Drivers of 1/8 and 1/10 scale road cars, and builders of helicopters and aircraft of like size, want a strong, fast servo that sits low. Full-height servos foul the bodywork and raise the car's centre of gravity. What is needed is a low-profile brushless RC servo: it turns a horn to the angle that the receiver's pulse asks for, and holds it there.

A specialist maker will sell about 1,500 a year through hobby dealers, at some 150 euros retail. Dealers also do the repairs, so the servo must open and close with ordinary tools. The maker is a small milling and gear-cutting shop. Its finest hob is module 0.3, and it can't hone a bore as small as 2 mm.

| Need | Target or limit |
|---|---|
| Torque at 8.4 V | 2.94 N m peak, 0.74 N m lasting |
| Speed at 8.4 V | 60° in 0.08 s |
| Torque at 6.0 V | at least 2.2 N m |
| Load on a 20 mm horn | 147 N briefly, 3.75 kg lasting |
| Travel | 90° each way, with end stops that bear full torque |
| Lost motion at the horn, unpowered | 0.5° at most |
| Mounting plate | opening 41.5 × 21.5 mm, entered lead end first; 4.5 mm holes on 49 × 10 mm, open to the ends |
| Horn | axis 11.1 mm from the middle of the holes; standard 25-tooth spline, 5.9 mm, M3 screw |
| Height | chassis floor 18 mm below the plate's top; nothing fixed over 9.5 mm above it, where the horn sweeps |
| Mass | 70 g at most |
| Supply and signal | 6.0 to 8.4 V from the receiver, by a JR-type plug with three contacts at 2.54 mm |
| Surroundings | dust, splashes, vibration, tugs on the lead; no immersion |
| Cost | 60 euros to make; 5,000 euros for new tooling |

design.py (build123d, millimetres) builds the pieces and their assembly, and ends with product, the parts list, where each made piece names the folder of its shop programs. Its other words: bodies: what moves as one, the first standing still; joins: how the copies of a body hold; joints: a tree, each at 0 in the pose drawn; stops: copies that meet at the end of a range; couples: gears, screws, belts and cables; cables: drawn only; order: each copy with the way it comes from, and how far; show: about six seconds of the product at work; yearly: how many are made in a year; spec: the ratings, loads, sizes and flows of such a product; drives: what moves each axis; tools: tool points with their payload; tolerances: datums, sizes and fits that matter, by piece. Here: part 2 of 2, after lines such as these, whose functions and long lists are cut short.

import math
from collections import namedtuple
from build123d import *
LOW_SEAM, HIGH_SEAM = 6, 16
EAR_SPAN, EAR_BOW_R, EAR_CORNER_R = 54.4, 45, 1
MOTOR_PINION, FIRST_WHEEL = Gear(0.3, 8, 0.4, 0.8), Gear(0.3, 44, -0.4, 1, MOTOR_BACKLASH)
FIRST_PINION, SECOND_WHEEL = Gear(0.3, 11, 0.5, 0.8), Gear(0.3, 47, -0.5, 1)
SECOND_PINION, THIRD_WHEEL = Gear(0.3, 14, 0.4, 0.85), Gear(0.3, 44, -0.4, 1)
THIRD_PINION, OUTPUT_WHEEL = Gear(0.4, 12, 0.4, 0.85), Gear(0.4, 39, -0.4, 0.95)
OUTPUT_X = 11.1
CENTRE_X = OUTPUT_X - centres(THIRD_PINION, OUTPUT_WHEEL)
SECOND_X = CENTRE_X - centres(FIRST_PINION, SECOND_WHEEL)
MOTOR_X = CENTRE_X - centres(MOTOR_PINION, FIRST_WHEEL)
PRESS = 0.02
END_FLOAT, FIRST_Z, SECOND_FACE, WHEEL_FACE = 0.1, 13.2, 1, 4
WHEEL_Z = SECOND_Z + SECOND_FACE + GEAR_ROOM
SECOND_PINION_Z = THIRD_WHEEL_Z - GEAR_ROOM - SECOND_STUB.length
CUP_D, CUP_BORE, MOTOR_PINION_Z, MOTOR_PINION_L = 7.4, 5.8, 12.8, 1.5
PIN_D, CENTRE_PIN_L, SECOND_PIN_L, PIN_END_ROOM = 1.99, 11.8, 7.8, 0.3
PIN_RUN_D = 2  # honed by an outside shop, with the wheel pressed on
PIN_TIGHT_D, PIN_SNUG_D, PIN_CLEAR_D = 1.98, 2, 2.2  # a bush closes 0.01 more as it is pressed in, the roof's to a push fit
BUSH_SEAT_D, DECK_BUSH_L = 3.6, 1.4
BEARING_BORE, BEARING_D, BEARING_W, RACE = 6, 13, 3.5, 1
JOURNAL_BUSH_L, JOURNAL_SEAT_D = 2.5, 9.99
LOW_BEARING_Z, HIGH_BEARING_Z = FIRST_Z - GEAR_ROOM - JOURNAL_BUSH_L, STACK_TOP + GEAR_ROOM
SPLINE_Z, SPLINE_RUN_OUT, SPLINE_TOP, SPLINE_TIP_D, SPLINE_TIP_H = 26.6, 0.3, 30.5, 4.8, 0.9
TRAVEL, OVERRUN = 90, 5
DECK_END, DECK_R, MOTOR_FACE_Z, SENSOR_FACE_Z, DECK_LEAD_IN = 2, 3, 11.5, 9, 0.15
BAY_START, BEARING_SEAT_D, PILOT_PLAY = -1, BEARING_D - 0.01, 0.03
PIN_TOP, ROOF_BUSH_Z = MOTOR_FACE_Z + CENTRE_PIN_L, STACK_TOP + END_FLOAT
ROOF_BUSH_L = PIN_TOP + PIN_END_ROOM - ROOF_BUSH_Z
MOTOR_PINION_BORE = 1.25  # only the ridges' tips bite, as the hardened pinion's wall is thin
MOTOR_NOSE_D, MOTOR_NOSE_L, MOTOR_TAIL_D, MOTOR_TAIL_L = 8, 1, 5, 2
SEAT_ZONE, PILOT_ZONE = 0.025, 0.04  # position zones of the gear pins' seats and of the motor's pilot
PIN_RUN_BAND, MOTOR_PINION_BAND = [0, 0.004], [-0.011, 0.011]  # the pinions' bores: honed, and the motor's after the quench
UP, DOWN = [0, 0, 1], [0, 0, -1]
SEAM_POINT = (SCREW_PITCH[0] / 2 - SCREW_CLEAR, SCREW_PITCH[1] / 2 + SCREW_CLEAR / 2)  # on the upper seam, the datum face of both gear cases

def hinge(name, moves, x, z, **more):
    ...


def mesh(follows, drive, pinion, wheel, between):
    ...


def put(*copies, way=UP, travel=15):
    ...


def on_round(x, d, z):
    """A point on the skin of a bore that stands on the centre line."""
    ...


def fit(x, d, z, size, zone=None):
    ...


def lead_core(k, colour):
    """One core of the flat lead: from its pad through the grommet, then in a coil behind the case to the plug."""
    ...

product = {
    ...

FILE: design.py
    "joins": [
        ["Third wheel-1", "Third pinion-1", "press"], ["Second wheel-1", "Second pinion-1", "press"], ["First wheel-1", "First pinion-1", "press"],
        ["Motor pinion-1", "Motor rotor-1", "press"], ["Centre pin-1", "Deck bush-1", "press"], ["Second pin-1", "Middle case-1", "press"],
        ["Deck bush-1", "Middle case-1", "press"], ["Roof bush-1", "Top case-1", "press"], ["Roof bush-2", "Top case-1", "press"],
        ["Output bush-1", "Middle case-1", "press"], ["Bearing outer ring-1", "Top case-1", "press"],
        ["Control board-1", "Motor-1", "solder"], ["Control board-1", "Potentiometer-1", "solder"],
        ["Insulating pad-1", "Bottom case-1", "glue"], ["Label-1", "Top case-1", "glue"],
    ],
    "joints": [
        hinge("output", "output", OUTPUT_X, WHEEL_Z, range=[-TRAVEL, TRAVEL]),
        hinge("third gear", "third gear", CENTRE_X, WHEEL_Z),
        hinge("second gear", "second gear", SECOND_X, SECOND_PINION_Z),
        hinge("first gear", "first gear", CENTRE_X, FIRST_Z),
        hinge("rotor", "rotor", MOTOR_X, MOTOR_FACE_Z),
    ],
    "stops": [{"joint": "output", "at": way * (TRAVEL + OVERRUN), "between": ["Output gear-1", "Middle case-1"]} for way in (-1, 1)],
    "couples": [
        mesh("third gear", "output", THIRD_PINION, OUTPUT_WHEEL, ["Third pinion-1", "Output gear-1"]),
        mesh("second gear", "third gear", SECOND_PINION, THIRD_WHEEL, ["Second pinion-1", "Third wheel-1"]),
        mesh("first gear", "second gear", FIRST_PINION, SECOND_WHEEL, ["First pinion-1", "Second wheel-1"]),
        mesh("rotor", "first gear", MOTOR_PINION, FIRST_WHEEL, ["Motor pinion-1", "First wheel-1"]),
    ],
    # 2.45 mN m/A x 240 x 75%: 3.04 N m, less 0.07 in the bronze bush, at the 6.9 A to which U1 holds the motor by its shunt for half
    # a second; 2.5 N m at 6.0 V, a quarter of stall for good.
    # 60 deg take 0.075 s at 8.4 V and 0.106 s at 6.0 V; braking from full speed takes 1.5 deg of the overrun.
    "drives": [{"joint": "output", "by": ["Motor-1", "Motor rotor-1"], "rated": 0.74, "peak": 2.94, "speed": 750, "brake": False}],
    "tools": [{"on": "Output gear-1", "at": [OUTPUT_X, 0, SPLINE_TOP], "payload_kg": 3.75}],
    # Rails: VBAT 6.0 to 8.4 V, 6.9 A peak, from the receiver's battery by the red and brown cores to J1; 5 V, 30 mA, from U2.
    # Motor: phases on its three thick pins (M1) from the half bridges Q1 to Q6, which the gate drivers U3 to U5 switch and the shunt R1
    # watches; Hall sensors on its five thin pins (J2) to U1. Potentiometer: its three legs in RV1, wiper to U1's 12-bit converter.
    # Pulse: orange core to U1's comparator. No brake, fan or stop button.
    "cables": [lead_core(k, colour) for k, colour in zip((-1, 0, 1), ("brown", "red", "orange"))],
    "order": [
        {"put": ["Middle case-1"]},
        put("Output bush-1"),  # then reamed to its journal
        put("Deck bush-1", "Second pin-1"),
        put("Centre pin-1"),  # onto an anvil in the motor's pocket
        {"group": "motor", "steps": [{"put": ["Motor-1", "Motor rotor-1"]}, put("Motor pinion-1")]},  # flush with the shaft's end
        put("@motor", way=DOWN),
        put("Small screw-1", "Small screw-2"),
        put("Potentiometer-1", "Potentiometer shaft-1", way=DOWN),
        put("Small screw-3", "Small screw-4", way=DOWN),
        {"group": "first gear", "steps": [{"put": ["First pinion-1"]}, put("First wheel-1", way=DOWN)]},
        put("@first gear"),
        {"group": "second gear", "steps": [{"put": ["Second wheel-1"]}, put("Second pinion-1")]},
        put("@second gear"),
        put("Output gear-1"),  # at neutral, onto the centred sensor's blade
        {"group": "third gear", "steps": [{"put": ["Third pinion-1"]}, put("Third wheel-1")]},
        put("@third gear"),
        put("Seal ring-2"),
        {"group": "top", "steps": [{"put": ["Top case-1"]}, put("Roof bush-1", "Roof bush-2", "Shaft seal-1", way=DOWN),
                                   put("Bearing outer ring-1", "Bearing inner ring-1", way=DOWN)]},
        put("@top", travel=20),
        put("Seal ring-1", "Board spacer-1", way=DOWN),
        put("Control board-1", "Grommet-1", "Plug-1", way=DOWN),  # the lead is threaded through the grommet and soldered on first
        {"group": "bottom", "steps": [{"put": ["Bottom case-1"]}, put("Insulating pad-1")]},
        put("@bottom", way=DOWN),
        put(*(f"Case screw-{k}" for k in range(1, 5)), travel=25),
        put("Label-1"),
    ],
    "tolerances": {
        "Middle case": {
            "datums": [[*SEAM_POINT, HIGH_SEAM], on_round(OUTPUT_X, JOURNAL_SEAT_D, LOW_BEARING_Z + JOURNAL_BUSH_L / 2),
                       on_round(SECOND_X, PIN_TIGHT_D, SECOND_PINION_Z - PIN_D / 2)],
            "features": [fit(CENTRE_X, BUSH_SEAT_D, FIRST_Z - DECK_BUSH_L / 2, "H7", SEAT_ZONE),
                         fit(SECOND_X, PIN_TIGHT_D, SECOND_PINION_Z - PIN_D / 2, "H7", SEAT_ZONE),
                         fit(MOTOR_X, MOTOR_NOSE_D + PILOT_PLAY, MOTOR_FACE_Z + MOTOR_NOSE_L / 2, "H7", PILOT_ZONE)]},
        "Top case": {
            "datums": [[*SEAM_POINT, HIGH_SEAM], on_round(OUTPUT_X, BEARING_SEAT_D, HIGH_BEARING_Z + BEARING_W / 2),
                       on_round(SECOND_X, BUSH_SEAT_D, ROOF_BUSH_Z + ROOF_BUSH_L / 2)],
            "features": [fit(x, BUSH_SEAT_D, ROOF_BUSH_Z + ROOF_BUSH_L / 2, "H7", SEAT_ZONE) for x in (CENTRE_X, SECOND_X)]},
        "Deck bush": {"features": [fit(0, BUSH_SEAT_D + PRESS, DECK_BUSH_L / 2, "js7")]},
        "Roof bush": {"features": [fit(0, BUSH_SEAT_D + PRESS, ROOF_BUSH_L / 2, "js7")]},
        "Output bush": {"features": [fit(0, JOURNAL_SEAT_D + PRESS, JOURNAL_BUSH_L / 2, "js7"),
                                     fit(0, BEARING_BORE, JOURNAL_BUSH_L / 2, "H7")]},
        "Motor pinion": {"features": [fit(0, MOTOR_PINION_BORE, MOTOR_PINION_L / 2, MOTOR_PINION_BAND)]},
        **{f"{which} pinion": {"features": [fit(0, PIN_RUN_D, PIN_D / 2, PIN_RUN_BAND)]} for which in ("First", "Second", "Third")},
    },
    "show": [{"move": {"output": angle}, "seconds": seconds} for angle, seconds in ((55, 1), (-55, 1.4), (TRAVEL, 1.4), (-TRAVEL, 1.6), (0, 1))],
    "spec": {
        "size": [EAR_SPAN, None, SPLINE_TOP], "grams": 62, "volts": 8.4, "watts": 14,
        "mates": [["Output gear-1", "M3"]],
        "loads": [{"joint": "output", "newton_metres": 2.94}, {"on": "Output gear-1", "newtons": 147, "way": [0, 1, 0], "at": [OUTPUT_X, 0, SPLINE_TOP - 2]}],
    },
}
